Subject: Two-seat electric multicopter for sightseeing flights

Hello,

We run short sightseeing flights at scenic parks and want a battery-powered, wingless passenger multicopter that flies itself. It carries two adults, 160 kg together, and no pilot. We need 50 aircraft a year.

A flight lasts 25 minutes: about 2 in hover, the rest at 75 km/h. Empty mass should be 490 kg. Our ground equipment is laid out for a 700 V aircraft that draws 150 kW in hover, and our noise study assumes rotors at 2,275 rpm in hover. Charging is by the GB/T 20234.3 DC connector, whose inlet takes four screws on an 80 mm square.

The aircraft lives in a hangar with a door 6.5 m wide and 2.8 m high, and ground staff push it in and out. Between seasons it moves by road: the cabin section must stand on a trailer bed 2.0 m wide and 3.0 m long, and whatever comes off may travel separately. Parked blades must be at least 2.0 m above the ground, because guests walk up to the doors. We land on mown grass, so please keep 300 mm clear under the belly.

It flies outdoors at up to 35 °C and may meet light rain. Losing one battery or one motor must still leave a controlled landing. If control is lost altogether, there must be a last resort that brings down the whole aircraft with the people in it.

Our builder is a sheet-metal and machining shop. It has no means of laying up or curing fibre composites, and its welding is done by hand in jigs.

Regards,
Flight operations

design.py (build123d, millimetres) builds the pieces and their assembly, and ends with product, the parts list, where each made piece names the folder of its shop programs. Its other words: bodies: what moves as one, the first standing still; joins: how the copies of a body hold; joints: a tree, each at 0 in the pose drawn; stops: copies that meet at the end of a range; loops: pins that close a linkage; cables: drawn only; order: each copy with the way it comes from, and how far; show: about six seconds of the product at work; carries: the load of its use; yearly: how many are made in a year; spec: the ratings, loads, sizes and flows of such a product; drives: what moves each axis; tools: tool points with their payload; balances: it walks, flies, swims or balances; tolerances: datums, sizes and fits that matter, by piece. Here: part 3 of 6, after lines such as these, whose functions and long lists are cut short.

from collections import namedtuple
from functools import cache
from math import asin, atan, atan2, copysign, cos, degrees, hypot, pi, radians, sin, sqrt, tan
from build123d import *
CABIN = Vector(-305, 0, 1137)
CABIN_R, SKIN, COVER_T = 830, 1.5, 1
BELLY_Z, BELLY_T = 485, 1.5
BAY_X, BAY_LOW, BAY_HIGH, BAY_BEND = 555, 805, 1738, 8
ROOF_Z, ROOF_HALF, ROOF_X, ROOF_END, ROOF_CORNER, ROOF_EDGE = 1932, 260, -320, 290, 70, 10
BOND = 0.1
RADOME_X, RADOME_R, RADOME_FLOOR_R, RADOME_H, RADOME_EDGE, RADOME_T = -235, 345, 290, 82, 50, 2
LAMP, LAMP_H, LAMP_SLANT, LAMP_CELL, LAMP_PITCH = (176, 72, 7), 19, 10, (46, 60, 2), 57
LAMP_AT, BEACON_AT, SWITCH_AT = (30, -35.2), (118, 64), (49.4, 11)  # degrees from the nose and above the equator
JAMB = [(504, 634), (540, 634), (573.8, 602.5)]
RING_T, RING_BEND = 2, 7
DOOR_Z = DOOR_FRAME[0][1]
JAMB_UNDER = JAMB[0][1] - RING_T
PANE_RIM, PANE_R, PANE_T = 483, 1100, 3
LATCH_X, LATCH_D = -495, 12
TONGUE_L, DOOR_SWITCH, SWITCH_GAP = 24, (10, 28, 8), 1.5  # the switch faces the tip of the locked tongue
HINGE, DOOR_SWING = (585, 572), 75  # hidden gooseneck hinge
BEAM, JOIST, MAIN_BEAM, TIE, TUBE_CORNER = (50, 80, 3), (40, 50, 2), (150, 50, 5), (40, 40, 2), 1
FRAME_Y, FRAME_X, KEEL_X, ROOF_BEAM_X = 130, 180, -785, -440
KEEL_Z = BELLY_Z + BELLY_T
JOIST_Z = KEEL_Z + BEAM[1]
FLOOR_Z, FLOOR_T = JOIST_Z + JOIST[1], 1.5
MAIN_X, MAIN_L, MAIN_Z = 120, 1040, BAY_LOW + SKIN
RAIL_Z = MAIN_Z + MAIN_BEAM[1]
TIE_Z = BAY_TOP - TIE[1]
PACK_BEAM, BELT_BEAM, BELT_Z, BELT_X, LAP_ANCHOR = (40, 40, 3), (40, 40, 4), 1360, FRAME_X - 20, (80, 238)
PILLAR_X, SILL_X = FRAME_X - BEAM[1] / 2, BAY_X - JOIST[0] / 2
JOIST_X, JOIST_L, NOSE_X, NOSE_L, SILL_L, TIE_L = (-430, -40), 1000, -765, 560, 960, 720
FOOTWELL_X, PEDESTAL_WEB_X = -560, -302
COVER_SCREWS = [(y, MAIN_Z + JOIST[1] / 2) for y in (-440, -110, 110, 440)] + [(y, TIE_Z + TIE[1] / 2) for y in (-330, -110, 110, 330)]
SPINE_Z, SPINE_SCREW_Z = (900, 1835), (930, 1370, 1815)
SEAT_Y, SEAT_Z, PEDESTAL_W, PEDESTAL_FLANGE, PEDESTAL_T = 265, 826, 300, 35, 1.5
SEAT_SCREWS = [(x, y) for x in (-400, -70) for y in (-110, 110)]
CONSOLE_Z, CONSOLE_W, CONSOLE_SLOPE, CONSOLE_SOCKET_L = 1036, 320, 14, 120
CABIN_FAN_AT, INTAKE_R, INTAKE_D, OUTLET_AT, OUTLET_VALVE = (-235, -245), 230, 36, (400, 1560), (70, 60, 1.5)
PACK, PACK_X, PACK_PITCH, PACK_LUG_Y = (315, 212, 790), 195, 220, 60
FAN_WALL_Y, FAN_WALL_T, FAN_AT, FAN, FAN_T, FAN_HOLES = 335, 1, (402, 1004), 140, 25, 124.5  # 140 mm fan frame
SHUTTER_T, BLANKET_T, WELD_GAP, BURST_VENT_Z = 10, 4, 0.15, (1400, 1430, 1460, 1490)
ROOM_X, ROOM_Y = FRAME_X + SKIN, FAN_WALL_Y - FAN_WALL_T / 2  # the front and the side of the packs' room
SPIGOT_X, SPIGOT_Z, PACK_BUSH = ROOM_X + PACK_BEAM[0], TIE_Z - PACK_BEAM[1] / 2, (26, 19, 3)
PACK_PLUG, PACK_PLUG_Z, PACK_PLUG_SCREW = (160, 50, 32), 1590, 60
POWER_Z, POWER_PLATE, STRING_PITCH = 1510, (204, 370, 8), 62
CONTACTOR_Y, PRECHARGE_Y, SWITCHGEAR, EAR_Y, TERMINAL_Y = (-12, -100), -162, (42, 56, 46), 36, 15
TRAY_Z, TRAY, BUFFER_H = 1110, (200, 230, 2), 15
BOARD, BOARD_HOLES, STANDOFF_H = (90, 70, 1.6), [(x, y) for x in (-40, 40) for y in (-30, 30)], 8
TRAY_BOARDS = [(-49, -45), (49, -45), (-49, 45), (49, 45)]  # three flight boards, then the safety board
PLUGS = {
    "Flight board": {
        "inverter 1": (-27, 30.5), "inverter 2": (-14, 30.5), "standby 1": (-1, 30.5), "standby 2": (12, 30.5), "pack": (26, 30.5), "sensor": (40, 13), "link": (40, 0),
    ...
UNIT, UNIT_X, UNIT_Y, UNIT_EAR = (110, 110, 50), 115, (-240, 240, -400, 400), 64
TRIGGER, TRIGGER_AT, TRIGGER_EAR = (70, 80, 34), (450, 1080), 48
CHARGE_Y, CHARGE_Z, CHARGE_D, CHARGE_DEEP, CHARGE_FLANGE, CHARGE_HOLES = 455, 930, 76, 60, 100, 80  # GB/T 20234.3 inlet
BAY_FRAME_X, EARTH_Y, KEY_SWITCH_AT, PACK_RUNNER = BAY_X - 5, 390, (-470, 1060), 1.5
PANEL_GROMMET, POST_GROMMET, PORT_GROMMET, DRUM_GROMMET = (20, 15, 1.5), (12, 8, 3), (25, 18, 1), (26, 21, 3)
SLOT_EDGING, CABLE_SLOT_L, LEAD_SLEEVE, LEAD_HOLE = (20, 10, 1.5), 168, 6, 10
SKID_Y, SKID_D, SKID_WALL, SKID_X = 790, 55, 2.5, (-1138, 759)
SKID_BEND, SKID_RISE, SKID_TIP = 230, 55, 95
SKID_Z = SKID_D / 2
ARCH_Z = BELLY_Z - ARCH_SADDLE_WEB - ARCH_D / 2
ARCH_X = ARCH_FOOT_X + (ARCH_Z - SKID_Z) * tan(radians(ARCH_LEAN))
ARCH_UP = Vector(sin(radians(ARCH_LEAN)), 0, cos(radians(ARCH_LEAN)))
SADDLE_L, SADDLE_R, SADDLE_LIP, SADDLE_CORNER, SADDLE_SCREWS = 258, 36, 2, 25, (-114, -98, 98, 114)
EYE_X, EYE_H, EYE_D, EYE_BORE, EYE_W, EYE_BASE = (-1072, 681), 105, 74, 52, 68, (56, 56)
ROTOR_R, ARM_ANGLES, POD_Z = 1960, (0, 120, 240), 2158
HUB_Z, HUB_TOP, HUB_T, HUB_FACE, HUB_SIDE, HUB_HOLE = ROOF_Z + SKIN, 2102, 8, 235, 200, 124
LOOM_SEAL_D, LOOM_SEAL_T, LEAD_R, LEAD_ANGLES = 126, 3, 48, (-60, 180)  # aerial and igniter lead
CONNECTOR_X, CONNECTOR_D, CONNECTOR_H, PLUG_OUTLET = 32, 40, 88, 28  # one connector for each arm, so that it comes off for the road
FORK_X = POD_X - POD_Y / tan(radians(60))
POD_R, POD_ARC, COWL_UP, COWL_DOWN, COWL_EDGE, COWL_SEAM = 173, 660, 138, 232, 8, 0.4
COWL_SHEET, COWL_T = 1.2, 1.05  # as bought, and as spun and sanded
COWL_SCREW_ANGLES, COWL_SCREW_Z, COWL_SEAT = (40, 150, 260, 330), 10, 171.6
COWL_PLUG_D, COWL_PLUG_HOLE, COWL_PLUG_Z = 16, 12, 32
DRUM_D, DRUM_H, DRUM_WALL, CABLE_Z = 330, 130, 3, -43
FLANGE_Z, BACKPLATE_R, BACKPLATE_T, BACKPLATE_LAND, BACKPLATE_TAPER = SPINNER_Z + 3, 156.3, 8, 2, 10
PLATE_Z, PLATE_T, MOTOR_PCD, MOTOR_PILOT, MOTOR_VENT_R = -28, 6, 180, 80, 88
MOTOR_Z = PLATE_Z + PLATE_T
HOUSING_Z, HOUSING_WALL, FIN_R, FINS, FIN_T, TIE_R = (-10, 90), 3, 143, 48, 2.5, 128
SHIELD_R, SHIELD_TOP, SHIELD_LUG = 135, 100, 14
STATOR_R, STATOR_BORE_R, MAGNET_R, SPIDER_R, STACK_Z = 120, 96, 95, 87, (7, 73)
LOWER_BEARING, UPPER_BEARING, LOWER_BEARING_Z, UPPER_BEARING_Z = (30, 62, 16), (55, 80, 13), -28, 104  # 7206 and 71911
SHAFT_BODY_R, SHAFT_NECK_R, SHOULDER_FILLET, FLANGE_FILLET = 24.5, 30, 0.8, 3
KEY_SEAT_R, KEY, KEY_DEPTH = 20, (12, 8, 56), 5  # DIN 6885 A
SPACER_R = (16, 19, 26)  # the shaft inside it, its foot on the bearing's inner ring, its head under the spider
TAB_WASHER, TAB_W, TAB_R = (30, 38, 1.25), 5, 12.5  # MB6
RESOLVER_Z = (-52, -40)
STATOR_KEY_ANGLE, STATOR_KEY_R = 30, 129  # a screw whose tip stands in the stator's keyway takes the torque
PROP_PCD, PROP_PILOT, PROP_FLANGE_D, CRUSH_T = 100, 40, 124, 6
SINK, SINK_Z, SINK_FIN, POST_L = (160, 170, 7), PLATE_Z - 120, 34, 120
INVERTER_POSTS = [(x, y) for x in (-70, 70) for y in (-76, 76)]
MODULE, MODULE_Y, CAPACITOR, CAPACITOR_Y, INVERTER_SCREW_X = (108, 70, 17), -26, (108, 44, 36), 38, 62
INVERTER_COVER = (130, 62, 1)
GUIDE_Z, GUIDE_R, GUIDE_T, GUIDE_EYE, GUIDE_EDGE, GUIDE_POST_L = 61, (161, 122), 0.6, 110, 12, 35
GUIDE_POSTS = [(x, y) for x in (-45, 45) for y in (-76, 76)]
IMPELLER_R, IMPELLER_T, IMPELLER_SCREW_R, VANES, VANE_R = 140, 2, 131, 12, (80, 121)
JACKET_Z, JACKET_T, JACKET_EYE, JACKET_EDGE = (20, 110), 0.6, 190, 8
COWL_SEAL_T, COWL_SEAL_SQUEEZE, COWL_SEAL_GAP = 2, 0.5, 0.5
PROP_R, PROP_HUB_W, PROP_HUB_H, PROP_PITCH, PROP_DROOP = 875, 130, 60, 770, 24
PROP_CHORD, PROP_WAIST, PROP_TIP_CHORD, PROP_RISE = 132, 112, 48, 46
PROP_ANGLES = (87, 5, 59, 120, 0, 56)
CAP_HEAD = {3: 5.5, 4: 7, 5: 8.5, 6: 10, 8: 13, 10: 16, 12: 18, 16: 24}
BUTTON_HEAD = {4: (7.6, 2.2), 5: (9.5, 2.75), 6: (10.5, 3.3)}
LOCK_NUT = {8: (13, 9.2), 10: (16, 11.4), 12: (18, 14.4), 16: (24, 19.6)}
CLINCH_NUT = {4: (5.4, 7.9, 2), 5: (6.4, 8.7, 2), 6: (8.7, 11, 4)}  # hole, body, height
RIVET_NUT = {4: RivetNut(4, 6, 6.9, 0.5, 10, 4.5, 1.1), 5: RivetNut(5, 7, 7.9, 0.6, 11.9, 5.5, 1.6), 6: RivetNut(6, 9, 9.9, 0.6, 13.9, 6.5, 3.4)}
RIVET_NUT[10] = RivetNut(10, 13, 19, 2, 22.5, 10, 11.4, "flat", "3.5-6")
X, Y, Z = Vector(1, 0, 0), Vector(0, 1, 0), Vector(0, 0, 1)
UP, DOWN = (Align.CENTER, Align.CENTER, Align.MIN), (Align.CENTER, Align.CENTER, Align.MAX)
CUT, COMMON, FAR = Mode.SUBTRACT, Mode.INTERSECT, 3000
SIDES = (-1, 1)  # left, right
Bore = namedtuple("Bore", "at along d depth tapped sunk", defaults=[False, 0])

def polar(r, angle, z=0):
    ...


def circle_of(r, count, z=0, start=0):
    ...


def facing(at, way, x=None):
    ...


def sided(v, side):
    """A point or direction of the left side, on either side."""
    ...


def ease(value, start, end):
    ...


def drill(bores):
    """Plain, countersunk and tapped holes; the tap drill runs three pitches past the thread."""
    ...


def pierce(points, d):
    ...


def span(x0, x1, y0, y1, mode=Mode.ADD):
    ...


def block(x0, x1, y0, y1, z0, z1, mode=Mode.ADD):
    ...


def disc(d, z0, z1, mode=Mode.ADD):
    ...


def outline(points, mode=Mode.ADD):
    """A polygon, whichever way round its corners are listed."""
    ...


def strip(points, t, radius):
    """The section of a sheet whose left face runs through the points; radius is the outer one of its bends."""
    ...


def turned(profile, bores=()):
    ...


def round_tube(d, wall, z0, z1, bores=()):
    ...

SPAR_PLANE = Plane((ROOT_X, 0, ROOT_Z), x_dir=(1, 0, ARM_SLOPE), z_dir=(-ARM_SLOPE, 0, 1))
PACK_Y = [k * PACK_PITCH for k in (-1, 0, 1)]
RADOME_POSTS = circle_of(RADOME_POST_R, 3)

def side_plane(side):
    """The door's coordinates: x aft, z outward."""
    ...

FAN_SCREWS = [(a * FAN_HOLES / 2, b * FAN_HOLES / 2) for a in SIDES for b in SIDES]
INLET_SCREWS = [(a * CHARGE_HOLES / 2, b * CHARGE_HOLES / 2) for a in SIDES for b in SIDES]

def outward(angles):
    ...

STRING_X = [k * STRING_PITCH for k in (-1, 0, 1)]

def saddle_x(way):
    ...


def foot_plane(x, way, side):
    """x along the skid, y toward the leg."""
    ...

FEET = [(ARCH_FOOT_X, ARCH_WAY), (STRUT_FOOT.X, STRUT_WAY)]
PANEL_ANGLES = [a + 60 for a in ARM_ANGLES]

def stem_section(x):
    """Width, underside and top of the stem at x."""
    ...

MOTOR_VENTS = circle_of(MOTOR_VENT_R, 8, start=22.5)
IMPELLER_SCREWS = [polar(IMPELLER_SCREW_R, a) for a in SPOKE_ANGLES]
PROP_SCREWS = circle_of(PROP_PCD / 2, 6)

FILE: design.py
def make_impeller():
    """From the backplate's underside. Its disc roofs the cowl's mouth and throws off the rain."""
    with BuildPart() as impeller:
        with BuildSketch():
            Circle(IMPELLER_R)
            Circle(PROP_FLANGE_D / 2 + 0.3, mode=CUT)
            pierce(IMPELLER_SCREWS, 4.5)
        extrude(amount=-IMPELLER_T)
        with BuildSketch(Plane.XY.offset(-IMPELLER_T)), PolarLocations(sum(VANE_R) / 2, VANES):
            Rectangle(VANE_R[1] - VANE_R[0], IMPELLER_T)
        extrude(amount=FLANGE_Z - IMPELLER_T - JACKET_Z[1] - 3, dir=-Z, taper=0.6)
        roots = impeller.edges().filter_by(GeomType.LINE).filter_by(lambda e: abs(e.center().Z + IMPELLER_T) < 0.01)
        fillet(roots, IMPELLER_T / 2)
    return impeller.part


JACKET_R = FIN_R + BOND


def jacket_section(outset):
    with BuildSketch() as section:
        span(0, JACKET_R + outset, JACKET_Z[0], JACKET_Z[1] + outset)
        fillet(section.vertices().group_by(Axis.Y)[-1].sort_by(Axis.X)[-1], JACKET_EDGE + outset)
    return section.sketch


def make_cooling_jacket():
    """It keeps the air between the fins and leads it to the impeller's eye."""
    with BuildPart() as jacket:
        with BuildSketch(Plane.XZ):
            add(jacket_section(JACKET_T))
            add(jacket_section(0), mode=CUT)
            span(0, JACKET_EYE / 2, 0, FAR, CUT)
        revolve(axis=Axis.Z)
    return jacket.part


GUIDE_FLOOR = SINK[2] + GUIDE_POST_L - SINK_Z
GUIDE_HOLES = [Bore((x, y, GUIDE_FLOOR + GUIDE_T), -Z, 5.8, 4) for x, y in GUIDE_POSTS]


def guide_section(outset):
    with BuildSketch() as section:
        outline([(0, GUIDE_Z), (GUIDE_R[0] + outset, GUIDE_Z), (GUIDE_R[1] + outset, GUIDE_FLOOR + outset), (0, GUIDE_FLOOR + outset)])
        fillet(section.vertices().group_by(Axis.Y)[-1].sort_by(Axis.X)[-1], GUIDE_EDGE + outset)
    return section.sketch


def make_air_guide():
    """Floor up. Its rim stands in the drum, so that the eye under the heat sink's fins is the air's only way to the motor."""
    with BuildPart() as guide:
        with BuildSketch(Plane.XZ):
            add(guide_section(GUIDE_T))
            add(guide_section(0), mode=CUT)
            span(0, GUIDE_EYE / 2, 0, FAR, CUT)
        revolve(axis=Axis.Z)
        drill(GUIDE_HOLES)
    return guide.part


def make_cowl_seal():
    """It parts the air that is drawn in from the air that is blown out. The cowl squeezes its rim, and the motor lifts out through it."""
    outside = POD_R - POD_ARC + sqrt((POD_ARC - COWL_T) ** 2 - (DRUM_H / 2) ** 2) + COWL_SEAL_SQUEEZE
    return round_tube(2 * outside, outside - JACKET_R - JACKET_T - COWL_SEAL_GAP, 0, COWL_SEAL_T)


def make_crush_plate():
    with BuildPart() as plate:
        with BuildSketch():
            Circle(PROP_FLANGE_D / 2)
            Circle(30, mode=CUT)
            pierce(PROP_SCREWS, 8.5)
        extrude(amount=CRUSH_T)
    return plate.part


def blade_section(r):
    """At radius r, leading edge toward +y: the hub's full section flows into a cambered aerofoil of constant pitch."""
    blade, outboard = ease(r, 55, 200), max(r - 280, 0) / (PROP_R - 280)
    chord = PROP_HUB_W + (PROP_WAIST - PROP_HUB_W) * ease(r, 40, 150) + (PROP_CHORD - PROP_WAIST) * ease(r, 150, 280)
    chord -= (PROP_CHORD - PROP_TIP_CHORD) * outboard**1.4
    rise = blade / ((2 * pi * r / PROP_PITCH / chord) ** 8 + PROP_RISE**-8) ** (1 / 8)
    thick = 5 + 24 * (1 - r / PROP_R) ** 1.3
    lift = 5 * ease(r, 400, 750) - PROP_DROOP * (max(r - PROP_R + 70, 0) / 70) ** 2.5
    points = []
    for k in range(24):
        c, s = cos(k * pi / 12), sin(k * pi / 12)
        foil = thick / 2 * s * (0.9 + 0.45 * c) + 0.035 * chord * s * s
        hub = (PROP_HUB_H / 2 + 6) * s * (1.5 - 0.5 * s * s)
        points.append(Vector(r, chord / 2 * c, lift + rise / 2 * c + blade * foil + (1 - blade) * hub))
    return points


BLADE_STATIONS = [5, *range(30, 300, 30), *range(300, 800, 50), 785, 810, 830, 848, 862, PROP_R]


def section_wire(points):
    return Wire([Edge.make_spline(points, periodic=True, parameters=list(range(len(points) + 1)))])


@cache
def blade_form():
    """One blade of a rotor that turns anticlockwise."""
    return Solid.make_loft([section_wire(blade_section(r)) for r in BLADE_STATIONS])


def make_propeller(turn):
    """turn: 1 anticlockwise from above, -1 clockwise."""
    blade = blade_form() if turn > 0 else blade_form().mirror(Plane.XZ)
    with BuildPart() as propeller:
        extrude(Face(section_wire([p * 1.003 for p in blade_section(0)])), BLADE_STATIONS[0] + 1, both=True)
        with PolarLocations(0, 2):
            add(blade)
        Box(FAR, FAR, PROP_HUB_H, mode=COMMON)
        disc(PROP_PILOT + 0.2, -PROP_HUB_H, PROP_HUB_H, CUT)
        drill([Bore(p - Z * PROP_HUB_H, Z, 8.5, 2 * PROP_HUB_H) for p in PROP_SCREWS])
    return propeller.part


# ---------------------------------------------------------------- motor

TIE_SCREWS = circle_of(TIE_R, 6)
PRESS, JOURNAL, GLUED, SLIP = 0.02, 0.01, 0.02, 0.05  # a side
LOWER_SEAT, UPPER_SEAT, RESOLVER_SEAT = LOWER_BEARING[1] / 2 - PRESS, UPPER_BEARING[1] / 2 - PRESS, 64 / 2 + GLUED
LOWER_SHIELD = [
    (RESOLVER_SEAT, -54, 0.5), (MOTOR_PILOT / 2, -54, 1), (MOTOR_PILOT / 2, MOTOR_Z), (SHIELD_R, MOTOR_Z, 0.5), (SHIELD_R, HOUSING_Z[0]),
    (STATOR_R - 1 - SLIP, HOUSING_Z[0]), (STATOR_R - 1 - SLIP, -7, 0.5), (28, -7, 0.5), (28, LOWER_BEARING_Z + LOWER_BEARING[2]),
    (LOWER_SEAT, LOWER_BEARING_Z + LOWER_BEARING[2]), (LOWER_SEAT, RESOLVER_Z[1], 0.3), (RESOLVER_SEAT, RESOLVER_Z[1]),
]
LOWER_SHIELD_HOLES = [Bore(p + Z * MOTOR_Z, Z, 8, 18, True) for p in circle_of(MOTOR_PCD / 2, 8)] + [Bore(p + Z * MOTOR_Z, Z, 5, 14, True) for p in TIE_SCREWS]
UPPER_SHIELD = [
    (UPPER_SEAT, 122, 0.5), (47, 122, 1), (47, SHIELD_TOP), (SHIELD_R, SHIELD_TOP, 0.5), (SHIELD_R, HOUSING_Z[1]),
    (STATOR_R - SLIP, HOUSING_Z[1]), (STATOR_R - SLIP, 87, 0.5), (36, 87, 0.5), (36, UPPER_BEARING_Z), (UPPER_SEAT, UPPER_BEARING_Z),
]
LOWER_VENT_D, UPPER_VENT_D, UPPER_VENTS = 48, 62, circle_of(83, 7)
LOWER_POCKETS, UPPER_POCKETS = [(42, 81, 9), (99, 115, 9)], [(49, 115, 8)]  # rings in the back: inner radius, outer radius, depth


def shield_outline():
    """Between the lugs for the tie screws the rim is cut back, so that the air passes into the fins."""
    with BuildSketch() as plan:
        Circle(STATOR_R + HOUSING_WALL)
        with PolarLocations(TIE_R, len(TIE_SCREWS)):
            Rectangle(2 * (SHIELD_R + 1 - TIE_R), SHIELD_LUG)
        fillet(plan.vertices().filter_by(lambda v: hypot(v.X, v.Y) < TIE_R), 8.5)
    return plan.sketch


def end_shield(section, bores, pockets, back):
    with BuildPart() as shield:
        add(turned(section, bores))
        extrude(shield_outline(), FAR, both=True, mode=COMMON)
        with BuildSketch(Plane.XZ):
            for inner, outer, depth in pockets:
                span(inner, outer, back - depth, back + depth)
        revolve(axis=Axis.Z, mode=CUT)
    return shield.part


def make_lower_shield():
    return end_shield(LOWER_SHIELD, LOWER_SHIELD_HOLES + [Bore(p + Z * MOTOR_Z, Z, LOWER_VENT_D, 20) for p in MOTOR_VENTS], LOWER_POCKETS, MOTOR_Z)


UPPER_SHIELD_HOLES = [Bore(p + Z * SHIELD_TOP, -Z, 5.5, 14) for p in TIE_SCREWS]


def make_upper_shield():
    return end_shield(UPPER_SHIELD, UPPER_SHIELD_HOLES + [Bore(p + Z * SHIELD_TOP, -Z, UPPER_VENT_D, 20) for p in UPPER_VENTS], UPPER_POCKETS, SHIELD_TOP)


def housing_section():
    """The extrusion: fins, six ports for the tie screws, a rib for the stator screw, and stock in the bore."""
    with BuildSketch() as section:
        Circle(STATOR_R + HOUSING_WALL)
        with PolarLocations((STATOR_R + FIN_R) / 2, FINS - 1, STATOR_KEY_ANGLE + 360 / FINS, 360 - 360 / FINS):
            Rectangle(FIN_R - STATOR_R, FIN_T)
        with Locations(Rot(0, 0, STATOR_KEY_ANGLE)):
            span(STATOR_R, STATOR_KEY_R, -6, 6)
        with Locations(*TIE_SCREWS):
            Circle(6.5)
        pierce(TIE_SCREWS, 6.6)
        Circle(STATOR_R - 2, mode=CUT)
    return section.sketch


HOUSING_BORE = [(STATOR_R + 0.5, HOUSING_Z[1]), (STATOR_R, HOUSING_Z[1] - 0.5), (STATOR_R, STACK_Z[0]), (STATOR_R - 1, STACK_Z[0]), (STATOR_R - 1, HOUSING_Z[0])]
STATOR_SCREW = Bore(polar(STATOR_KEY_R, STATOR_KEY_ANGLE, sum(STACK_Z) / 2), polar(-1, STATOR_KEY_ANGLE), 6, 12, True)


def make_motor_housing():
    with BuildPart() as housing:
        extrude(Plane.XY.offset(HOUSING_Z[0]) * housing_section(), HOUSING_Z[1] - HOUSING_Z[0])
        add(turned([(0, HOUSING_Z[1]), *HOUSING_BORE, (0, HOUSING_Z[0])]), mode=CUT)
        drill([STATOR_SCREW])
    return housing.part


SHAFT_R, KEY_Z = LOWER_BEARING[0] / 2, sum(STACK_Z) / 2
KEYWAY_TOP = KEY_SEAT_R + 3.3


def spider_section(stock=0):
    with BuildSketch() as windows:
        Circle(SPIDER_R - 3)
        Circle(KEY_SEAT_R + 9, mode=CUT)
        for a in (0, 60, 120):
            Rectangle(FAR, 5, rotation=a, mode=CUT)
        fillet(windows.vertices(), 4)
    with BuildSketch() as section:
        Circle(SPIDER_R - 0.05 + stock)
        Circle(KEY_SEAT_R - stock, mode=CUT)
        add(windows.sketch, mode=CUT)
    return section.sketch


SPIDER_BORE = [(KEY_SEAT_R + 0.5, STACK_Z[1]), (KEY_SEAT_R, STACK_Z[1] - 0.5), (KEY_SEAT_R, STACK_Z[0])]


def make_rotor_spider():
    with BuildPart() as spider:
        extrude(Plane.XY.offset(STACK_Z[0]) * spider_section(), STACK_Z[1] - STACK_Z[0])
        add(turned([(0, STACK_Z[1]), *SPIDER_BORE, (0, STACK_Z[0])]), mode=CUT)
        block(0, KEYWAY_TOP, -KEY[0] / 2, KEY[0] / 2, *STACK_Z, CUT)
    return spider.part


SHAFT_THREAD, SHAFT_RELIEF = (-38, -29), (13.8, -29, -26)  # M30 x 1.5 for a KM6 nut; at 120 N m it clamps the spider to the shaft's body
SHOULDER, FLANGE_ROOT = (UPPER_BEARING[0] / 2 + JOURNAL, UPPER_BEARING_Z + UPPER_BEARING[2]), (SHAFT_NECK_R, FLANGE_Z - 16)
SHAFT_FILLETS = {SHOULDER: SHOULDER_FILLET, FLANGE_ROOT: FLANGE_FILLET}
SHAFT = [
    (0, RESOLVER_Z[0]), (10 - GLUED, RESOLVER_Z[0], 0.5), (10 - GLUED, SHAFT_THREAD[0]), (SHAFT_R - JOURNAL, SHAFT_THREAD[0], 1),
    (SHAFT_R - JOURNAL, SHAFT_RELIEF[1]), (SHAFT_R + JOURNAL, SHAFT_RELIEF[2]), (SHAFT_R + JOURNAL, -10), (SPACER_R[0] - JOURNAL, -9),
    (SPACER_R[0] - JOURNAL, STACK_Z[0] + 1), (KEY_SEAT_R - JOURNAL, STACK_Z[0] + 4),
    (KEY_SEAT_R - JOURNAL, STACK_Z[1]), (SHAFT_BODY_R, STACK_Z[1], 0.5), (SHAFT_BODY_R, UPPER_BEARING_Z - 9), (SHOULDER[0], UPPER_BEARING_Z - 1),
    SHOULDER, (SHAFT_NECK_R, SHOULDER[1]), FLANGE_ROOT, (PROP_FLANGE_D / 2, FLANGE_ROOT[1], 0.5), (PROP_FLANGE_D / 2, FLANGE_Z, 0.5),
    (PROP_PILOT / 2, FLANGE_Z), (PROP_PILOT / 2, FLANGE_Z + 22, 1), (0, FLANGE_Z + 22),
]
SHAFT_BORE_D, SHAFT_BORE_Z = 22, STACK_Z[1] + 10
SHAFT_HOLES = [Bore(p + Z * FLANGE_Z, -Z, 8, 19, True) for p in PROP_SCREWS] + [Bore(p, -Z, 18, 24) for p in circle_of(PROP_PCD / 2, 6, FLANGE_Z, 30)]
TAB_SLOT = (SHAFT_THREAD[0] - 4, SHAFT_RELIEF[2] - 1)


def key_form(high):
    with BuildPart() as key:
        with BuildSketch(Plane.YZ.offset(KEY_SEAT_R - KEY_DEPTH)):
            with Locations((0, KEY_Z)):
                SlotOverall(KEY[2], KEY[0], rotation=90)
        extrude(amount=high)
    return key.part


def make_motor_shaft():
    with BuildPart() as shaft:
        add(turned(SHAFT, SHAFT_HOLES))
        for (r, z), radius in SHAFT_FILLETS.items():
            fillet(shaft.edges().filter_by(GeomType.CIRCLE).sort_by_distance((r, 0, z))[0], radius)
        add(round_tube(2 * SHAFT_RELIEF[0] + 10, 5, *SHAFT_RELIEF[1:]), mode=CUT)
        disc(SHAFT_BORE_D, SHAFT_BORE_Z, FAR, CUT)
        add(key_form(KEY[1]), mode=CUT)
        with BuildSketch(Plane.YZ.offset(TAB_R - 0.3)), Locations((0, sum(TAB_SLOT) / 2)):
            SlotCenterToCenter(TAB_SLOT[1] - TAB_SLOT[0], TAB_W, rotation=90)
        extrude(amount=SHAFT_R, mode=CUT)
    return shaft.part


SPACER_Z = (LOWER_BEARING_Z + LOWER_BEARING[2], STACK_Z[0])
SPACER = [
    (SPACER_R[0] + 0.1, SPACER_Z[0], 0.3), (SPACER_R[1], SPACER_Z[0], 0.3), (SPACER_R[1], SPACER_Z[0] + 3),
    (SPACER_R[2], SPACER_Z[0] + 3, 0.3), (SPACER_R[2], SPACER_Z[1], 0.3), (SPACER_R[0] + 0.1, SPACER_Z[1], 0.3),
]


def make_preload_spacer():
    """Faced to the length that preloads the two bearings."""
    return turned(SPACER)


# ---------------------------------------------------------------- inverter, from the top of its heat sink

INVERTER_SCREWS = [(s * INVERTER_SCREW_X, y) for y in (MODULE_Y, CAPACITOR_Y) for s in SIDES]
SINK_HOLES = [
    *(Bore((x, y, 0), -Z, 5.5, SINK[2] + 3) for x, y in INVERTER_POSTS),
    *(Bore((x, y, 0), -Z, 4, SINK[2] + 2, True) for x, y in INVERTER_SCREWS),
    *(Bore((x, y, 0), -Z, 5, SINK[2] + 2, True) for x, y in GUIDE_POSTS),
    *(Bore((s * SINK[0] / 2, 0, -SINK[2] / 2), -X * s, 4, 10, True) for s in SIDES),
]


def sink_section():
    with BuildSketch() as section:
        span(-SINK[1] / 2, SINK[1] / 2, -SINK[2], 0)
        for k in range(-5, 11):
            y = MODULE_Y + 4 + 8 * k
            span(y - 0.75, y + 0.75, -SINK[2] - SINK_FIN, 0)
    return section.sketch


def make_heat_sink():
    with BuildPart() as sink:
        extrude(Plane.YZ * sink_section(), SINK[0] / 2, both=True)
        drill(SINK_HOLES)
    return sink.part


INVERTER_PORTS = [(-62, 0), (62, 0)]  # supply and bus; phases and resolver


def make_inverter_cover():
    width, high, t = INVERTER_COVER
    length, bend = SINK[0] + 2 * t, 2.5
    with BuildPart() as cover:
        extrude(Plane.XZ * strip([(-length / 2, -SINK[2] - 2), (-length / 2, high), (length / 2, high), (length / 2, -SINK[2] - 2)], t, bend), width / 2 - bend - 0.5, both=True)
        extrude(Plane.YZ * strip([(-width / 2, 0.3), (-width / 2, high), (width / 2, high), (width / 2, 0.3)], t, bend), length / 2 - bend - 0.5, both=True)
        drill([Bore((-length, 0, -SINK[2] / 2), X, 4.5, 2 * length), *(Bore((x, y, high - 2), Z, PORT_GROMMET[0], 4) for x, y in INVERTER_PORTS)])
    return cover.part

# ---------------------------------------------------------------- bought parts

def hex_socket(d, top):
    with BuildSketch(Plane.XY.offset(top)) as hexagon:
        RegularPolygon(0.36 * d, 6, major_radius=False)
    extrude(hexagon.sketch, -0.4 * d, mode=CUT)


def make_cap_screw(d, length):
    with BuildPart() as screw:
        disc(d, -length, 0)
        disc(CAP_HEAD[d], 0, d)
        hex_socket(d, d)
    return screw.part


def make_button_screw(d, length):
    across, high = BUTTON_HEAD[d]
    with BuildPart() as screw:
        add(turned([(0, -length), (d / 2, -length), (d / 2, 0), (across / 2, 0), (0.45 * across, 0.4 * high), (0.25 * across, high), (0, high)]))
        hex_socket(0.85 * d, high)
    return screw.part


def make_sunk_screw(d, length):
    with BuildPart() as screw:
        add(turned([(0, -length), (d / 2, -length), (d / 2, -0.62 * d), (1.12 * d, 0), (0, 0)]))
        hex_socket(0.9 * d, 0)
    return screw.part


def make_tapping_screw(d, length):
    with BuildPart() as screw:
        add(turned([(0, -length), (0.1 * d, -length), (d / 2, 0.8 * d - length), (d / 2, 0), (0.94 * d, 0), (0.94 * d, 0.83 * d, 0.3 * d), (0, 0.83 * d)]))
        hex_socket(0.85 * d, 0.83 * d)
    return screw.part


def make_shoulder_screw(d, length, thread, thread_length):
    """ISO 7379."""
    with BuildPart() as screw:
        disc(1.5 * d + 1, 0, 0.75 * d)
        disc(d - 0.03, -length, 0)
        disc(thread, -length - thread_length, -length)
        hex_socket(0.7 * d, 0.75 * d)
    return screw.part


def make_lock_nut(d):
    flats, high = LOCK_NUT[d]
    with BuildPart() as nut:
        with BuildSketch():
            RegularPolygon(flats / 2, 6, major_radius=False)
        extrude(amount=0.74 * high)
        disc(0.9 * flats, 0, high)
        disc(d, 0, high, CUT)
    return nut.part


def make_clinch_nut(d):
    hole, body, high = CLINCH_NUT[d]
    return turned([(d / 2, -0.9), (hole / 2, -0.9), (hole / 2, 0), (body / 2, 0), (body / 2, high), (d / 2, high)])


def make_rivet_nut(nut):
    """Swollen to its hole; the collar that folds behind the wall is left out"""
    d, hole, across, head, length, threaded = nut[:6]
    r, neck = hole / 2, hole / 2 - 0.7
    return turned([(d / 2, -length), (r, -length), (r, 0), (across / 2, 0), (across / 2, head), (neck, head), (neck, threaded - length), (d / 2, threaded - length)])


def make_grommet(size, slot=0, holes=()):
    """With a tapered nose, as most of its holes can be reached from one side only. One that seals has a tight hole (at, d) for each cable."""
    hole, bore, groove = size
    with BuildPart() as grommet:
        for d, top, deep, taper in ((hole + 4, 2, 2, 0), (hole, 0, groove, 0), (hole + 2, -groove, 3, 25)):
            with BuildSketch(Plane.XY.offset(top)):
                SlotCenterToCenter(slot, d) if slot else Circle(d / 2)
            extrude(amount=deep, dir=-Z, taper=taper)
        drill([Bore(Vector(at) + Z * 2, -Z, d, groove + 5) for at, d in holes or [((0, 0), bore)]])
    return grommet.part


def make_outlet_valve():
    """Its flap hangs ajar, and shuts against air from the bay."""
    _, bore, groove = OUTLET_VALVE
    with BuildPart() as valve:
        add(make_grommet(OUTLET_VALVE))
        with BuildSketch(Plane((0, bore / 2 + 1, -groove - 2)).rotated((15, 0, 0))), Locations((0, -bore / 2)):
            Circle(bore / 2 + 1.5)
        extrude(amount=-1.5)
    return valve.part


def make_cover_sealant():
    """It fills two open corners of the folded cover, and the gap under the wall between them."""
    width, high, t = INVERTER_COVER
    with BuildPart() as bead:
        block(-SINK[0] / 2, SINK[0] / 2, width / 2, width / 2 + 2, 0, 2)
        for s in SIDES:
            block(s * (SINK[0] / 2 + t - 3), s * (SINK[0] / 2 + t), width / 2 - 3, width / 2, 0, high)
    return bead.part


def make_cowl_plug():
    r = COWL_PLUG_HOLE / 2
    return turned([(0, -3.5), (r - 0.5, -3.5), (r + 0.6, -1.4), (r, -1.4), (r, 0), (COWL_PLUG_D / 2, 0), (COWL_PLUG_D / 2, 1.5, 1), (0, 1.5)])


def make_earth_tag():
    with BuildPart() as tag:
        disc(12, 0, 1)
        block(-20, 0, -3, 3, 0, 1)
        block(-20, -11, -3, 3, 0, 5)
        disc(6.4, 0, 1, CUT)
    return tag.part


def make_cowl_standoff():
    high = COWL_SEAT - DRUM_D / 2
    return turned([(2, -DRUM_WALL), (3, -DRUM_WALL), (3, 0), (4.5, 0), (4.5, high, 1.5), (2, high)])


def make_standoff(length):
    with BuildPart() as post:
        with BuildSketch():
            RegularPolygon(5, 6, major_radius=False)
        extrude(amount=-length)
        disc(5, 0, 5.5)
        disc(5, -length, 12 - length, CUT)
    return post.part


def make_bearing_ring(size, outer):
    bore, across, width = size
    middle = (bore + across) / 4 - 2
    r0, r1 = (middle + 0.1, across / 2) if outer else (bore / 2, middle)
    return turned([(r0, 0, 0.6), (r1, 0, 0.6), (r1, width, 0.6), (r0, width, 0.6)])


def make_shaft_nut():
    with BuildPart() as nut:  # KM6
        add(turned([(SHAFT_R, -7), (22.5, -7), (22.5, -2), (19, 0), (SHAFT_R, 0)]))
        with PolarLocations(22.5, 4):
            Box(4, 5, 20, mode=CUT)
    return nut.part


def make_tab_washer():
    """Its inner tab lies in the shaft's slot, and one outer tab is bent into a slot of the nut; the other tabs are left out"""
    bore, across, t = TAB_WASHER
    with BuildPart() as washer:
        disc(across, -t, 0)
        disc(bore + 0.1, -t, 0, CUT)
        block(TAB_R, 22, 0.1 - TAB_W / 2, TAB_W / 2 - 0.1, -t, 0)
        block(22 - t, 22, 0.1 - TAB_W / 2, TAB_W / 2 - 0.1, -5.5, 0)
    return washer.part


def make_stator():
    low, high = STACK_Z
    inner, outer = STATOR_BORE_R + 2, STATOR_R - 6
    with BuildPart() as stator:
        add(turned([(STATOR_BORE_R, low), (inner, low), (inner, low - 12, 4), (outer, low - 12, 4), (outer, low), (STATOR_R - SLIP, low, 0.5),
                    (STATOR_R - SLIP, high), (outer, high), (outer, high + 12, 4), (inner, high + 12, 4), (inner, high), (STATOR_BORE_R, high)]))
        with Locations(Rot(0, 0, STATOR_KEY_ANGLE)):
            block(STATOR_R - 4, FAR, -3.05, 3.05, low, high, CUT)
    return stator.part


def eared_box(size, ears, hole, thick=3):
    """A bought unit with a mounting ear at the point ears, and another opposite."""
    with BuildPart() as unit:
        with BuildSketch():
            RectangleRounded(size[0], size[1], 4)
        extrude(amount=size[2])
        with BuildSketch():
            SlotCenterPoint((0, 0), ears, 13)
            pierce([Vector(ears), -Vector(ears)], hole)
        extrude(amount=thick)
    return unit.part


MODULE_POST, MODULE_HEADER = MODULE[2] + 8, (MODULE[0] / 2 - 4, PLUGS["Inverter board"]["module"][1])


def make_power_module():
    with BuildPart() as module:
        add(eared_box(MODULE, (INVERTER_SCREW_X, 0), 4.5))
        with Locations(*BOARD_HOLES):
            disc(6, MODULE[2], MODULE_POST)
            disc(3, MODULE[2], MODULE_POST, CUT)
        with Locations((*MODULE_HEADER, MODULE[2])):  # shrouded 14-way header, for a ribbon cable to the board
            Box(8, 25, MODULE_POST - MODULE[2], align=UP)
    return module.part


def make_link_capacitor():
    with BuildPart() as capacitor:
        add(eared_box(CAPACITOR, (INVERTER_SCREW_X, 0), 4.5))
        for s in SIDES:  # plus and minus tabs on the module's terminals
            block(s * 6, s * 22, MODULE_Y + MODULE[1] / 2 - 10 - CAPACITOR_Y, 0, MODULE[2], MODULE[2] + 1.5)
    return capacitor.part


def make_switchgear(size, ear, terminal, d):
    with BuildPart() as unit:
        add(eared_box(size, (0, ear), 4.5))
        block(-size[0] / 2, size[0] / 2, -1.5, 1.5, size[2], size[2] + 5)  # barrier between the poles
        drill([Bore((0, s * terminal, size[2]), -Z, d, 12) for s in SIDES])
    return unit.part


PACK_THREADS = [Vector(PACK[0], s * PACK_PLUG_SCREW, PACK_PLUG_Z - RAIL_Z) for s in SIDES]


def make_battery_pack():
    """From its front lower edge. The spigot on its head enters the pack beam, which takes its pull in a crash; the lug at the back is screwed to the sill."""
    lug_x, head_x, head_z = SILL_X - PACK_X, SPIGOT_X + 2 - PACK_X, SPIGOT_Z - RAIL_Z
    with BuildPart() as pack:
        block(0, PACK[0], -PACK[1] / 2, PACK[1] / 2, PACK_RUNNER, PACK[2])
        fillet(pack.edges().filter_by(Axis.X), 10)
        block(0, PACK[0], -45, 45, 0, PACK_RUNNER)  # the runner slides in between the rivet nuts' heads
        for z in range(90, PACK[2] - 50, 100):  # air passages between the modules
            block(40, PACK[0] - 40, -PACK[1], PACK[1], z, z + 8, CUT)
        block(PACK[0], lug_x + 14, -80, 80, RIVET_NUT[6].head, 6)
        block(head_x, head_x + 70, -22, 22, PACK[2], head_z + 13)
        with Locations(facing((head_x, 0, head_z), -X)):
            add(turned([(0, 0), (PACK_BUSH[1] / 2, 0), (PACK_BUSH[1] / 2, 28, 4), (0, 28)]))
        block(PACK[0], PACK[0] + 4, -60, 60, BURST_VENT_Z[0] - RAIL_Z, BURST_VENT_Z[-1] - RAIL_Z)  # burst vent
        block(PACK[0] - 20, PACK[0], -45.2, 45.2, PACK_PLUG_Z - RAIL_Z - 16.2, PACK_PLUG_Z - RAIL_Z + 16.2, CUT)  # socket
        drill([Bore((lug_x, s * PACK_LUG_Y, 0), Z, 7, 6) for s in SIDES] + [Bore(at, -X, 6, 16) for at in PACK_THREADS])
    return pack.part


def make_pack_plug():
    with BuildPart() as plug:
        with BuildSketch():
            RectangleRounded(*PACK_PLUG[:2], 6)
            pierce([(s * PACK_PLUG_SCREW, 0) for s in SIDES], 6.6)
        extrude(amount=PACK_PLUG[2])
        Box(90, 32, 19, align=DOWN)
    return plug.part


def make_charge_inlet():
    with BuildPart() as inlet:
        with BuildSketch():
            RectangleRounded(CHARGE_FLANGE, CHARGE_FLANGE, 8)
            pierce(INLET_SCREWS, 5.5)
        extrude(amount=6)
        add(make_panel_unit(CHARGE_D + 10, 20, CHARGE_D, CHARGE_DEEP))
    return inlet.part


def make_fire_shutter():
    """Its flaps stand open in the fan's draught, and slam when a pack vents."""
    with BuildPart() as shutter:
        with BuildSketch():
            RectangleRounded(FAN, FAN, 8)
            Circle(FAN / 2 - 3, mode=CUT)
            with GridLocations(0, 18, 1, 7):
                Rectangle(FAN - 2, 1)
            pierce(FAN_SCREWS, 4.5)
        extrude(amount=SHUTTER_T)
    return shutter.part


def make_bay_fan():
    with BuildPart() as fan:
        with BuildSketch():
            RectangleRounded(FAN, FAN, 8)
            Circle(FAN / 2 - 3, mode=CUT)
            Circle(24)
            with PolarLocations(44, 7):
                Rectangle(50, 14, rotation=15)
            pierce(FAN_SCREWS, 4.5)
        extrude(amount=FAN_T)
    return fan.part


TONGUE_Z = JAMB_UNDER - DOOR_Z


def make_latch_housing():
    return turned([(4.05, -20), (LATCH_D / 2, -20), (LATCH_D / 2, 0), (7.5, 0), (7.5, 14, 1), (4.05, 14)])


def make_latch_handle():
    with BuildPart() as handle:
        with BuildSketch(Plane.XY.offset(14.05)):
            SlotOverall(64, 22, rotation=90)
        extrude(amount=16)
        fillet(handle.edges().group_by(Axis.Z)[-1], 5)
        disc(8, -20.05, 15)
        block(-2.8, 2.8, -2.8, 2.8, TONGUE_Z - 27.5, 0)
        disc(4, TONGUE_Z - 28, TONGUE_Z - 17, CUT)
    return handle.part


def make_latch_cam():
    with BuildPart() as cam:
        disc(LATCH_D, TONGUE_Z - 28, -20.05)
        with BuildSketch(Plane.YZ), Locations((0, TONGUE_Z)):  # the ramp draws the door onto its seal
            outline([(-11, 0), (-5, 0), (5, -3.5), (5, -6), (-11, -6)])
        extrude(amount=-TONGUE_L)
        block(0, 70, -5, 5, TONGUE_Z - 28, TONGUE_Z - 20)  # inside lever
        block(-2.83, 2.83, -2.83, 2.83, -FAR, 0, CUT)
    return cam.part


def make_panel_nut(d, flats, high):
    with BuildPart() as nut:
        with BuildSketch():
            RegularPolygon(flats / 2, 6, major_radius=False)
            Circle(d / 2, mode=CUT)
        extrude(amount=high)
    return nut.part


def make_door_seal():
    """23 high when free; the shut door squeezes it to 20."""
    r = JAMB[0][0]
    with BuildPart() as seal:
        with BuildSketch(Plane.XZ):
            span(r + 1, r + 12, JAMB[0][1] - 0.5, DOOR_Z - RING_T)
            span(r + 2.5, r + 10.5, JAMB[0][1] + 1.5, DOOR_Z - RING_T - 1.5, CUT)
        revolve(axis=Axis.Z)
    return seal.part


def make_glazing_bead():
    return turned([(PANE_RIM + 0.1, DOOR_Z), (PANE_RIM + 4, DOOR_Z), (PANE_RIM + 2, DOOR_Z + 5), (PANE_RIM - 7, DOOR_Z + 6), (PANE_RIM - 7, DOOR_Z + 3.5)])


def make_gas_spring_tube():
    """Along x from its eye; 6/15, stroke 60."""
    with BuildPart() as tube:
        Cylinder(6, 6)
        block(0, 16, -4.8, 4.8, -3, 3)
        with Locations(Plane.YZ):
            disc(15, 16, 106)
            disc(6.1, 22, 106, CUT)
        Cylinder(3.05, 6, mode=CUT)
    return tube.part


def make_gas_spring_rod():
    with BuildPart() as rod:
        Cylinder(6, 6)
        block(-16, 0, -4.8, 4.8, -3, 3)
        with Locations(Plane.YZ):
            disc(6, -101, -16)
        Cylinder(3.05, 6, mode=CUT)
    return rod.part


# The bucket, from the pedestal's top. Rows of the back: z, half width, then x of the shell's spine, of its rim, of the bolsters' crest and of the hollow between them
SEAT_BACK = [
    (10, 170, -18, -46, -62, -52), (50, 206, 4, -44, -76, -46), (110, 220, 24, -44, -88, -38), (170, 221, 34, -38, -82, -36), (235, 220, 42, -24, -66, -30),
    (295, 219, 51, -4, -48, -18), (355, 217, 61, 16, -30, -2), (415, 213, 71, 30, -14, 12), (475, 198, 81, 42, 0, 24), (535, 160, 90, 52, 10, 30),
    (595, 122, 98, 60, 8, 22), (655, 112, 104, 66, 12, 24), (715, 105, 112, 80, 30, 40), (755, 88, 114, 90, 50, 57), (776, 58, 110, 94, 72, 76),
]
SEAT_PAN = [  # x, half width, then the same four as z
    (-472, 140, 40, 56, 72, 70), (-450, 184, 24, 50, 92, 85), (-408, 208, 10, 46, 106, 92), (-350, 218, 5, 46, 118, 90), (-280, 220, 4, 46, 116, 80),
    (-210, 218, 4, 44, 106, 68), (-140, 210, 4, 40, 94, 58), (-90, 196, 4, 36, 82, 54), (-48, 168, 6, 32, 70, 52),
]
SEAT_WALL, SEAT_BASE, FITTING_TOP = 6, (-414, -14, 130, 16), RIVET_NUT[10].head + 3
SHOULDER_Z, LAP_Z, WEBBING = BELT_Z + FITTING_TOP - SEAT_Z, 130, (45, 2)


def bucket(rows, place, padded):
    """The shell or the padding of back or pan; place(station, y, depth) gives the point."""
    wires = []
    for at, half, spine, rim, crest, hollow in rows:
        def curve(points):
            return Edge.make_spline([place(at, y, v) for y, v in points], parameters=list(range(len(points))))

        def wrap(inset):
            return [((half - inset) * sin(a), rim + (spine + copysign(inset, rim - spine) - rim) * (1 - (2 * a / pi) ** 4)) for a in (k * pi / 12 for k in range(-6, 7))]

        if padded:
            face = [(half - SEAT_WALL, rim), (0.96 * half, (rim + 2 * crest) / 3), (0.84 * half, crest), (0.68 * half, (crest + hollow) / 2), (0.5 * half, hollow), (0.25 * half, hollow)]
            wires.append(Wire([curve(wrap(SEAT_WALL)), curve([*face, (0, hollow), *((-y, v) for y, v in face[::-1])])]))
        else:
            outer, inner = curve(wrap(0)), curve(wrap(SEAT_WALL)[::-1])
            wires.append(Wire([outer, Edge.make_line(outer @ 1, inner @ 0), inner, Edge.make_line(inner @ 1, outer @ 0)]))
    return Solid.make_loft(wires)


def make_seat_back(padded):
    """With slots for the shoulder straps, and for the lap straps in its wings."""
    with BuildPart() as back:
        add(bucket(SEAT_BACK, lambda z, y, x: Vector(x, y, z), padded))
        for s in SIDES:
            block(-100, 120, s * 32, s * 83, SHOULDER_Z - 3, SHOULDER_Z + 5, CUT)
            block(-46, -33, s * 105, s * FAR, LAP_Z - 2, LAP_Z + WEBBING[0] + 2, CUT)
    return back.part


def make_seat_pan(padded):
    with BuildPart() as pan:
        add(bucket(SEAT_PAN, Vector, padded))
        block(*SEAT_BASE[:2], -SEAT_BASE[2], SEAT_BASE[2], 0, SEAT_BASE[3], CUT if padded else Mode.ADD)
    return pan.part


def make_seat_shell():
    with BuildPart() as shell:
        add(make_seat_pan(False))
        add(make_seat_back(False))
        drill([Bore((x, y, 0), Z, 6, 13) for x, y in SEAT_SCREWS])
    return shell.part


def make_seat_cushion():
    with BuildPart() as cushion:
        add(make_seat_back(True))
        split(bisect_by=Plane.XY.offset(SEAT_PAN[-1][3] + 8))
        add(make_seat_pan(True))
    return cushion.part


def make_harness():
    """Four-point belt, buckled in the hollow of the back; the lap straps run to the main beam, the shoulder straps through the seat to the belt beam."""
    (width, t), side, lap_end = WEBBING, LAP_ANCHOR[1] - 10, RAIL_Z + FITTING_TOP - SEAT_Z
    hollow, lap_x, lap_top = [(row[5], row[0]) for row in SEAT_BACK], SEAT_BACK[2][5], LAP_Z + width
    with BuildPart() as harness:
        with BuildSketch(Plane.XZ):
            with BuildLine():
                faces = [Spline(*[(x - lift, z) for x, z in hollow]) for lift in (0, t)]
                add(faces)
                for end in (0, 1):
                    Line(faces[0] @ end, faces[1] @ end)
            make_face()
        extrude(amount=side, both=True)
        with BuildSketch(Plane.YZ):
            for s in SIDES:
                outline([(-s * 5, LAP_Z + 20), (s * 40, LAP_Z + 20), (s * 80, SHOULDER_Z + 1), (s * 35, SHOULDER_Z + 1)])
        extrude(amount=FAR, both=True, mode=COMMON)
        block(lap_x - t, lap_x, -side - t, side + t, LAP_Z, lap_top)
        with BuildSketch(Plane.YZ.offset(lap_x + 1)), Locations((0, LAP_Z + 30)):
            Circle(36)
        extrude(amount=-16)
        with BuildSketch(Plane.XZ.offset(side), Plane.XZ.offset(-side - t)):
            outline([(lap_x - t, LAP_Z), (lap_x - t, lap_top), (LAP_ANCHOR[0] - 16, lap_end + 12), (LAP_ANCHOR[0] - 16, lap_end), (LAP_ANCHOR[0] - 40, lap_end)])
        extrude(amount=t)
        front, back = SEAT_BACK[9][5] - t - 1, SEAT_BACK[9][2]
        with BuildSketch(Plane.XY.offset(SHOULDER_Z)):
            for s in SIDES:
                outline([(front, s * 35), (front, s * 80), (back, s * 80), (BELT_X - 16, s * 13), (BELT_X - 16, -s * 13), (BELT_X - 36, -s * 13), (back, s * 35)])
        extrude(amount=t)
    return harness.part


def make_belt_fitting():
    with BuildPart() as fitting:
        with BuildSketch():
            with Locations((-10, 0)):
                RectangleRounded(46, 26, 6)
            Circle(5.5, mode=CUT)
        extrude(amount=FITTING_TOP - RIVET_NUT[10].head)
    return fitting.part


def make_slab(length, width, high, corner):
    with BuildPart() as unit:
        with BuildSketch():
            RectangleRounded(length, width, corner)
        extrude(amount=high)
    return unit.part


LAMP_CELLS = [(k * LAMP_PITCH, 0, LAMP[2] - LAMP_CELL[2]) for k in (-1, 0, 1)]


def make_landing_lamp():
    """Its three lenses lie in a white bezel."""
    with BuildPart() as lamp:
        add(make_slab(*LAMP, 14))
        chamfer(lamp.edges().group_by(Axis.Z)[-1], 2)
        with Locations(*LAMP_CELLS):
            add(make_slab(*LAMP_CELL, 8), mode=CUT)
        disc(8, -LEAD_SLEEVE, 0)  # the rubber sleeve in which its lead passes the skin
    return lamp.part


def make_puck(d, high, edge, tail=0):
    """tail: the length of the rubber sleeve in which its lead passes the skin."""
    with BuildPart() as puck:
        disc(d, 0, high)
        fillet(puck.edges().group_by(Axis.Z)[-1], edge)
        if tail:
            disc(8, -tail, 0)
    return puck.part


def make_panel_unit(head, high, body, deep):
    """A switch or socket that is clamped in a round panel hole."""
    return turned([(0, -deep), (body / 2, -deep), (body / 2, 0), (head / 2, 0), (head / 2, high, high / 4), (0, high)])


def make_arm_socket():
    """A jam-nut receptacle: the plug's coupling ring runs on its upper thread."""
    r = CONNECTOR_D / 2
    return turned([(0, -22), (r, -22), (r, 0), (r + 4, 0), (r + 4, 4), (r, 4), (r, 18, 1), (0, 18)])


def make_arm_plug():
    with BuildPart() as plug:
        r = CONNECTOR_D / 2
        add(turned([(r, 6), (r + 4, 6), (r + 4, 30, 1), (r, 30), (r, CONNECTOR_H, 6), (0, CONNECTOR_H), (0, 18), (r, 18)]))
        with Locations(Plane.YZ.shift_origin((0, 0, CONNECTOR_H - 25))):
            disc(CONNECTOR_D - 2, 0, PLUG_OUTLET)
    return plug.part


def make_camera():
    with BuildPart() as camera:
        Box(40, 40, 50, align=UP)
        disc(22, 50, RADOME_H - 1)
    return camera.part


def make_skid_plug():
    r = SKID_D / 2
    return turned([(0, -15), (r - SKID_WALL + 0.5, -15, 2), (r - SKID_WALL + 0.5, 0), (r, 0), (r - 2, 7), (r - 10, 13), (0, 15)])


# ---------------------------------------------------------------- where the copies stand

def within(frames, *places):
    return [frame * place for frame in frames for place in places]


def downward(at):
    return facing(at, -Z, X)


def on_ball(angles, side, r=CABIN_R):
    """On the cabin's skin: z outward, x level."""
    out = sided(outward(angles), side)
    return facing(CABIN + out * r, out, Z.cross(out))


HERE, OVER, ACROSS = Location(), Rot(180, 0, 0), Rot(0, 0, 90)
BALL = [Pos(CABIN)]
DOORS = [side_plane(s).location for s in SIDES]
HINGES = within(DOORS, Pos(HINGE[0], 0, HINGE[1]) * Plane.XZ.location)
SPRING_TURN = Rot(0, 0, 180)
ARMS = [Rot(0, 0, a) for a in ARM_ANGLES]
SPARS = within(ARMS, SPAR_PLANE.location)
BRANCHES = within(ARMS, *(Pos(FORK_X, 0, POD_Z) * Rot(0, 0, 60 * s) for s in SIDES))
ARM_PORTS = within(ARMS, Pos(CONNECTOR_X, 0, HUB_Z + HUB_T + 0.85 * LOOM_SEAL_T))
PANELS = [Rot(0, 0, a) for a in PANEL_ANGLES]
HANDS = [1, -1] * 3
POD_ANGLES = range(30, 360, 60)
PODS = [Pos(polar(ROTOR_R, a, POD_Z)) * Rot(0, 0, a) for a in POD_ANGLES]
DRUMS = [pod * (HERE if hand > 0 else OVER) for pod, hand in zip(PODS, HANDS)]
ROTORS = [Pos(pod.position) * Rot(0, 0, a) for pod, a in zip(PODS, PROP_ANGLES)]
INVERTERS = within(PODS, Pos(0, 0, SINK_Z))
PROP_Z = FLANGE_Z + BACKPLATE_T
SKIDS = [Pos(0, s * SKID_Y, SKID_Z) for s in SIDES]
EYES = within(SKIDS, *(Pos(x, 0, 0) for x in EYE_X))
EYE_RINGS = [eye * Pos(0, 0, EYE_H) * Rot(0, 0, turn) * Plane.XZ.location for eye, turn in zip(EYES, (180, 0) * 2)]
FRONT_FEET, REAR_FEET = ([foot_plane(x, way, s).location for s in SIDES] for x, way in FEET)
ARCH = facing((ARCH_X, 0, ARCH_Z), Y.cross(-ARCH_UP), Y)
ARCH_SEATS = [Pos(ARCH_X, s * FRAME_Y, ARCH_Z) * Plane.XZ.location for s in SIDES]
SEATS = [Pos(0, s * SEAT_Y, SEAT_Z) for s in SIDES]
BELT_ANCHORS = within(SEATS, *(Pos(LAP_ANCHOR[0], s * LAP_ANCHOR[1], RAIL_Z - SEAT_Z) for s in SIDES), Pos(BELT_X, 0, BELT_Z - SEAT_Z))
POWER, AVIONICS = (facing((FRAME_X, 0, z), -X, -Y) for z in (POWER_Z, TRAY_Z))
POWER_FACE = POWER * Pos(0, 0, POWER_PLATE[2])
STRINGS, BARS = within([POWER_FACE], *(Pos(x, 0) for x in STRING_X)), [POWER_FACE * Pos(0, 0, SWITCHGEAR[2])]
TRAY_SEATS = within([AVIONICS], *(Pos(x, y, BUFFER_H + STANDOFF_H) for x, y in TRAY_BOARDS))
UNITS = [Pos(UNIT_X, y, RAIL_Z) for y in UNIT_Y]
TRIGGER_SEAT = facing((FRAME_X, *TRIGGER_AT), -X, -Y)
FANS = [facing((FAN_AT[0], s * (FAN_WALL_Y + FAN_WALL_T / 2), FAN_AT[1]), Y * s, X) for s in SIDES]
CABIN_FAN = Pos(*CABIN_FAN_AT, KEEL_Z)
PACK_PLUGS = [facing((PACK_X + PACK[0], y, PACK_PLUG_Z), X, Y) for y in PACK_Y]
INLET = facing((BAY_FRAME_X + SKIN, CHARGE_Y, CHARGE_Z), X, Y)
LAMPS = [on_ball(LAMP_AT, s, CABIN_R + LAMP_H) * Rot(0, 0, -s * LAMP_SLANT) for s in SIDES]
SWITCHES = [on_ball(SWITCH_AT, s, CABIN_R - SKIN) * OVER for s in SIDES]
CONSOLE_AT = Pos(NOSE_X, 0, CONSOLE_Z)
SKID_TIPS = [facing(Vector(x + s * SKID_BEND * sin(radians(SKID_RISE)), 0, SKID_BEND * (1 - cos(radians(SKID_RISE)))) + way * SKID_TIP, way)
             for x, s in zip(SKID_X, SIDES) for way in [Vector(s * cos(radians(SKID_RISE)), 0, sin(radians(SKID_RISE)))]]
SPINE_NUTS = [facing((FRAME_X - BEAM[1], s * FRAME_Y, z), -X) for s in SIDES for z in SPINE_SCREW_Z]
COVER_NUTS = [facing((BAY_X, y, z), X) for y, z in COVER_SCREWS]
SADDLE_NUTS = [foot_plane(x, way, s).location * facing((saddle_x(way) + u, SKID_D / 2, 0), Y) for s in SIDES for x, way in FEET for u in SADDLE_SCREWS]
RADOME_SEATS = [Pos(p + Vector(RADOME_X, 0, BELLY_Z)) for p in RADOME_POSTS]
EARTH = Pos(SILL_X, EARTH_Y, RAIL_Z + RIVET_NUT[6].head)
TOP_SLOPE = stem_section(1)[2] - stem_section(0)[2]

PLACES = {
    "Keel": [Pos(0, s * FRAME_Y, KEEL_Z + BEAM[1] / 2) for s in SIDES],
    "Floor beam": [Pos(x, 0, JOIST_Z + JOIST[1] / 2) * ACROSS for x in JOIST_X],
    "Nose beam": [Pos(x, 0, JOIST_Z + JOIST[1] / 2) * ACROSS for x in (NOSE_X, FOOTWELL_X)],
    "Post": [facing((PILLAR_X, s * FRAME_Y, JOIST_Z), -X, Z) for s in SIDES],
    "Main beam": [Pos(MAIN_X, 0, MAIN_Z + MAIN_BEAM[1] / 2) * ACROSS],
    "Beam cap": [facing((MAIN_X, s * MAIN_L / 2, MAIN_Z + MAIN_BEAM[1] / 2), Y * s, X) for s in SIDES],
    "Pillar": [facing((PILLAR_X, s * FRAME_Y, RAIL_Z), -X, Z) for s in SIDES],
    "Roof beam": [Pos(0, s * FRAME_Y, ROOF_Z - BEAM[1] / 2) for s in SIDES],
    "Battery rail": [Pos(0, y, MAIN_Z + JOIST[1] / 2) for y in PACK_Y],
    "Sill": [Pos(SILL_X, 0, MAIN_Z + JOIST[1] / 2) * ACROSS],
    "Top rail": [Pos(0, s * FRAME_Y, TIE_Z + TIE[1] / 2) for s in SIDES],
    "Top tie": [Pos(SILL_X, 0, TIE_Z + TIE[1] / 2) * ACROSS],
    "Pack beam": [Pos(SPIGOT_X - PACK_BEAM[0] / 2, 0, SPIGOT_Z) * ACROSS],
    "Belt beam": [Pos(BELT_X, 0, BELT_Z - BELT_BEAM[1] / 2) * Rot(0, 0, 90 * s) for s in SIDES],
    "Belly plate": [Pos(0, 0, BELLY_Z)],
    "Floor": [Pos(0, 0, FLOOR_Z)],
    "Bulkhead": [Pos(FRAME_X, 0, 0)],
    "Fan wall": [Pos(0, s * FAN_WALL_Y, 0) * Plane.XZ.location for s in SIDES],
    "Bay frame": [Pos(BAY_FRAME_X + SKIN / 2, 0, 0) * Rot(0, 0, 180)],
    "Inlet frame": [Pos(BAY_FRAME_X + SKIN / 2, 0, 0)],
    "Bulkhead blanket": [Pos(ROOM_X, 0, 0)],
    "Wall blanket": [Pos(0, s * (ROOM_Y - BLANKET_T / 2), 0) * Plane.XZ.location for s in SIDES],
    "Spine cover": [Pos(FRAME_X - BEAM[1] - RIVET_NUT[4].head - COVER_T, 0, 0)],
    "Spine nut": SPINE_NUTS,
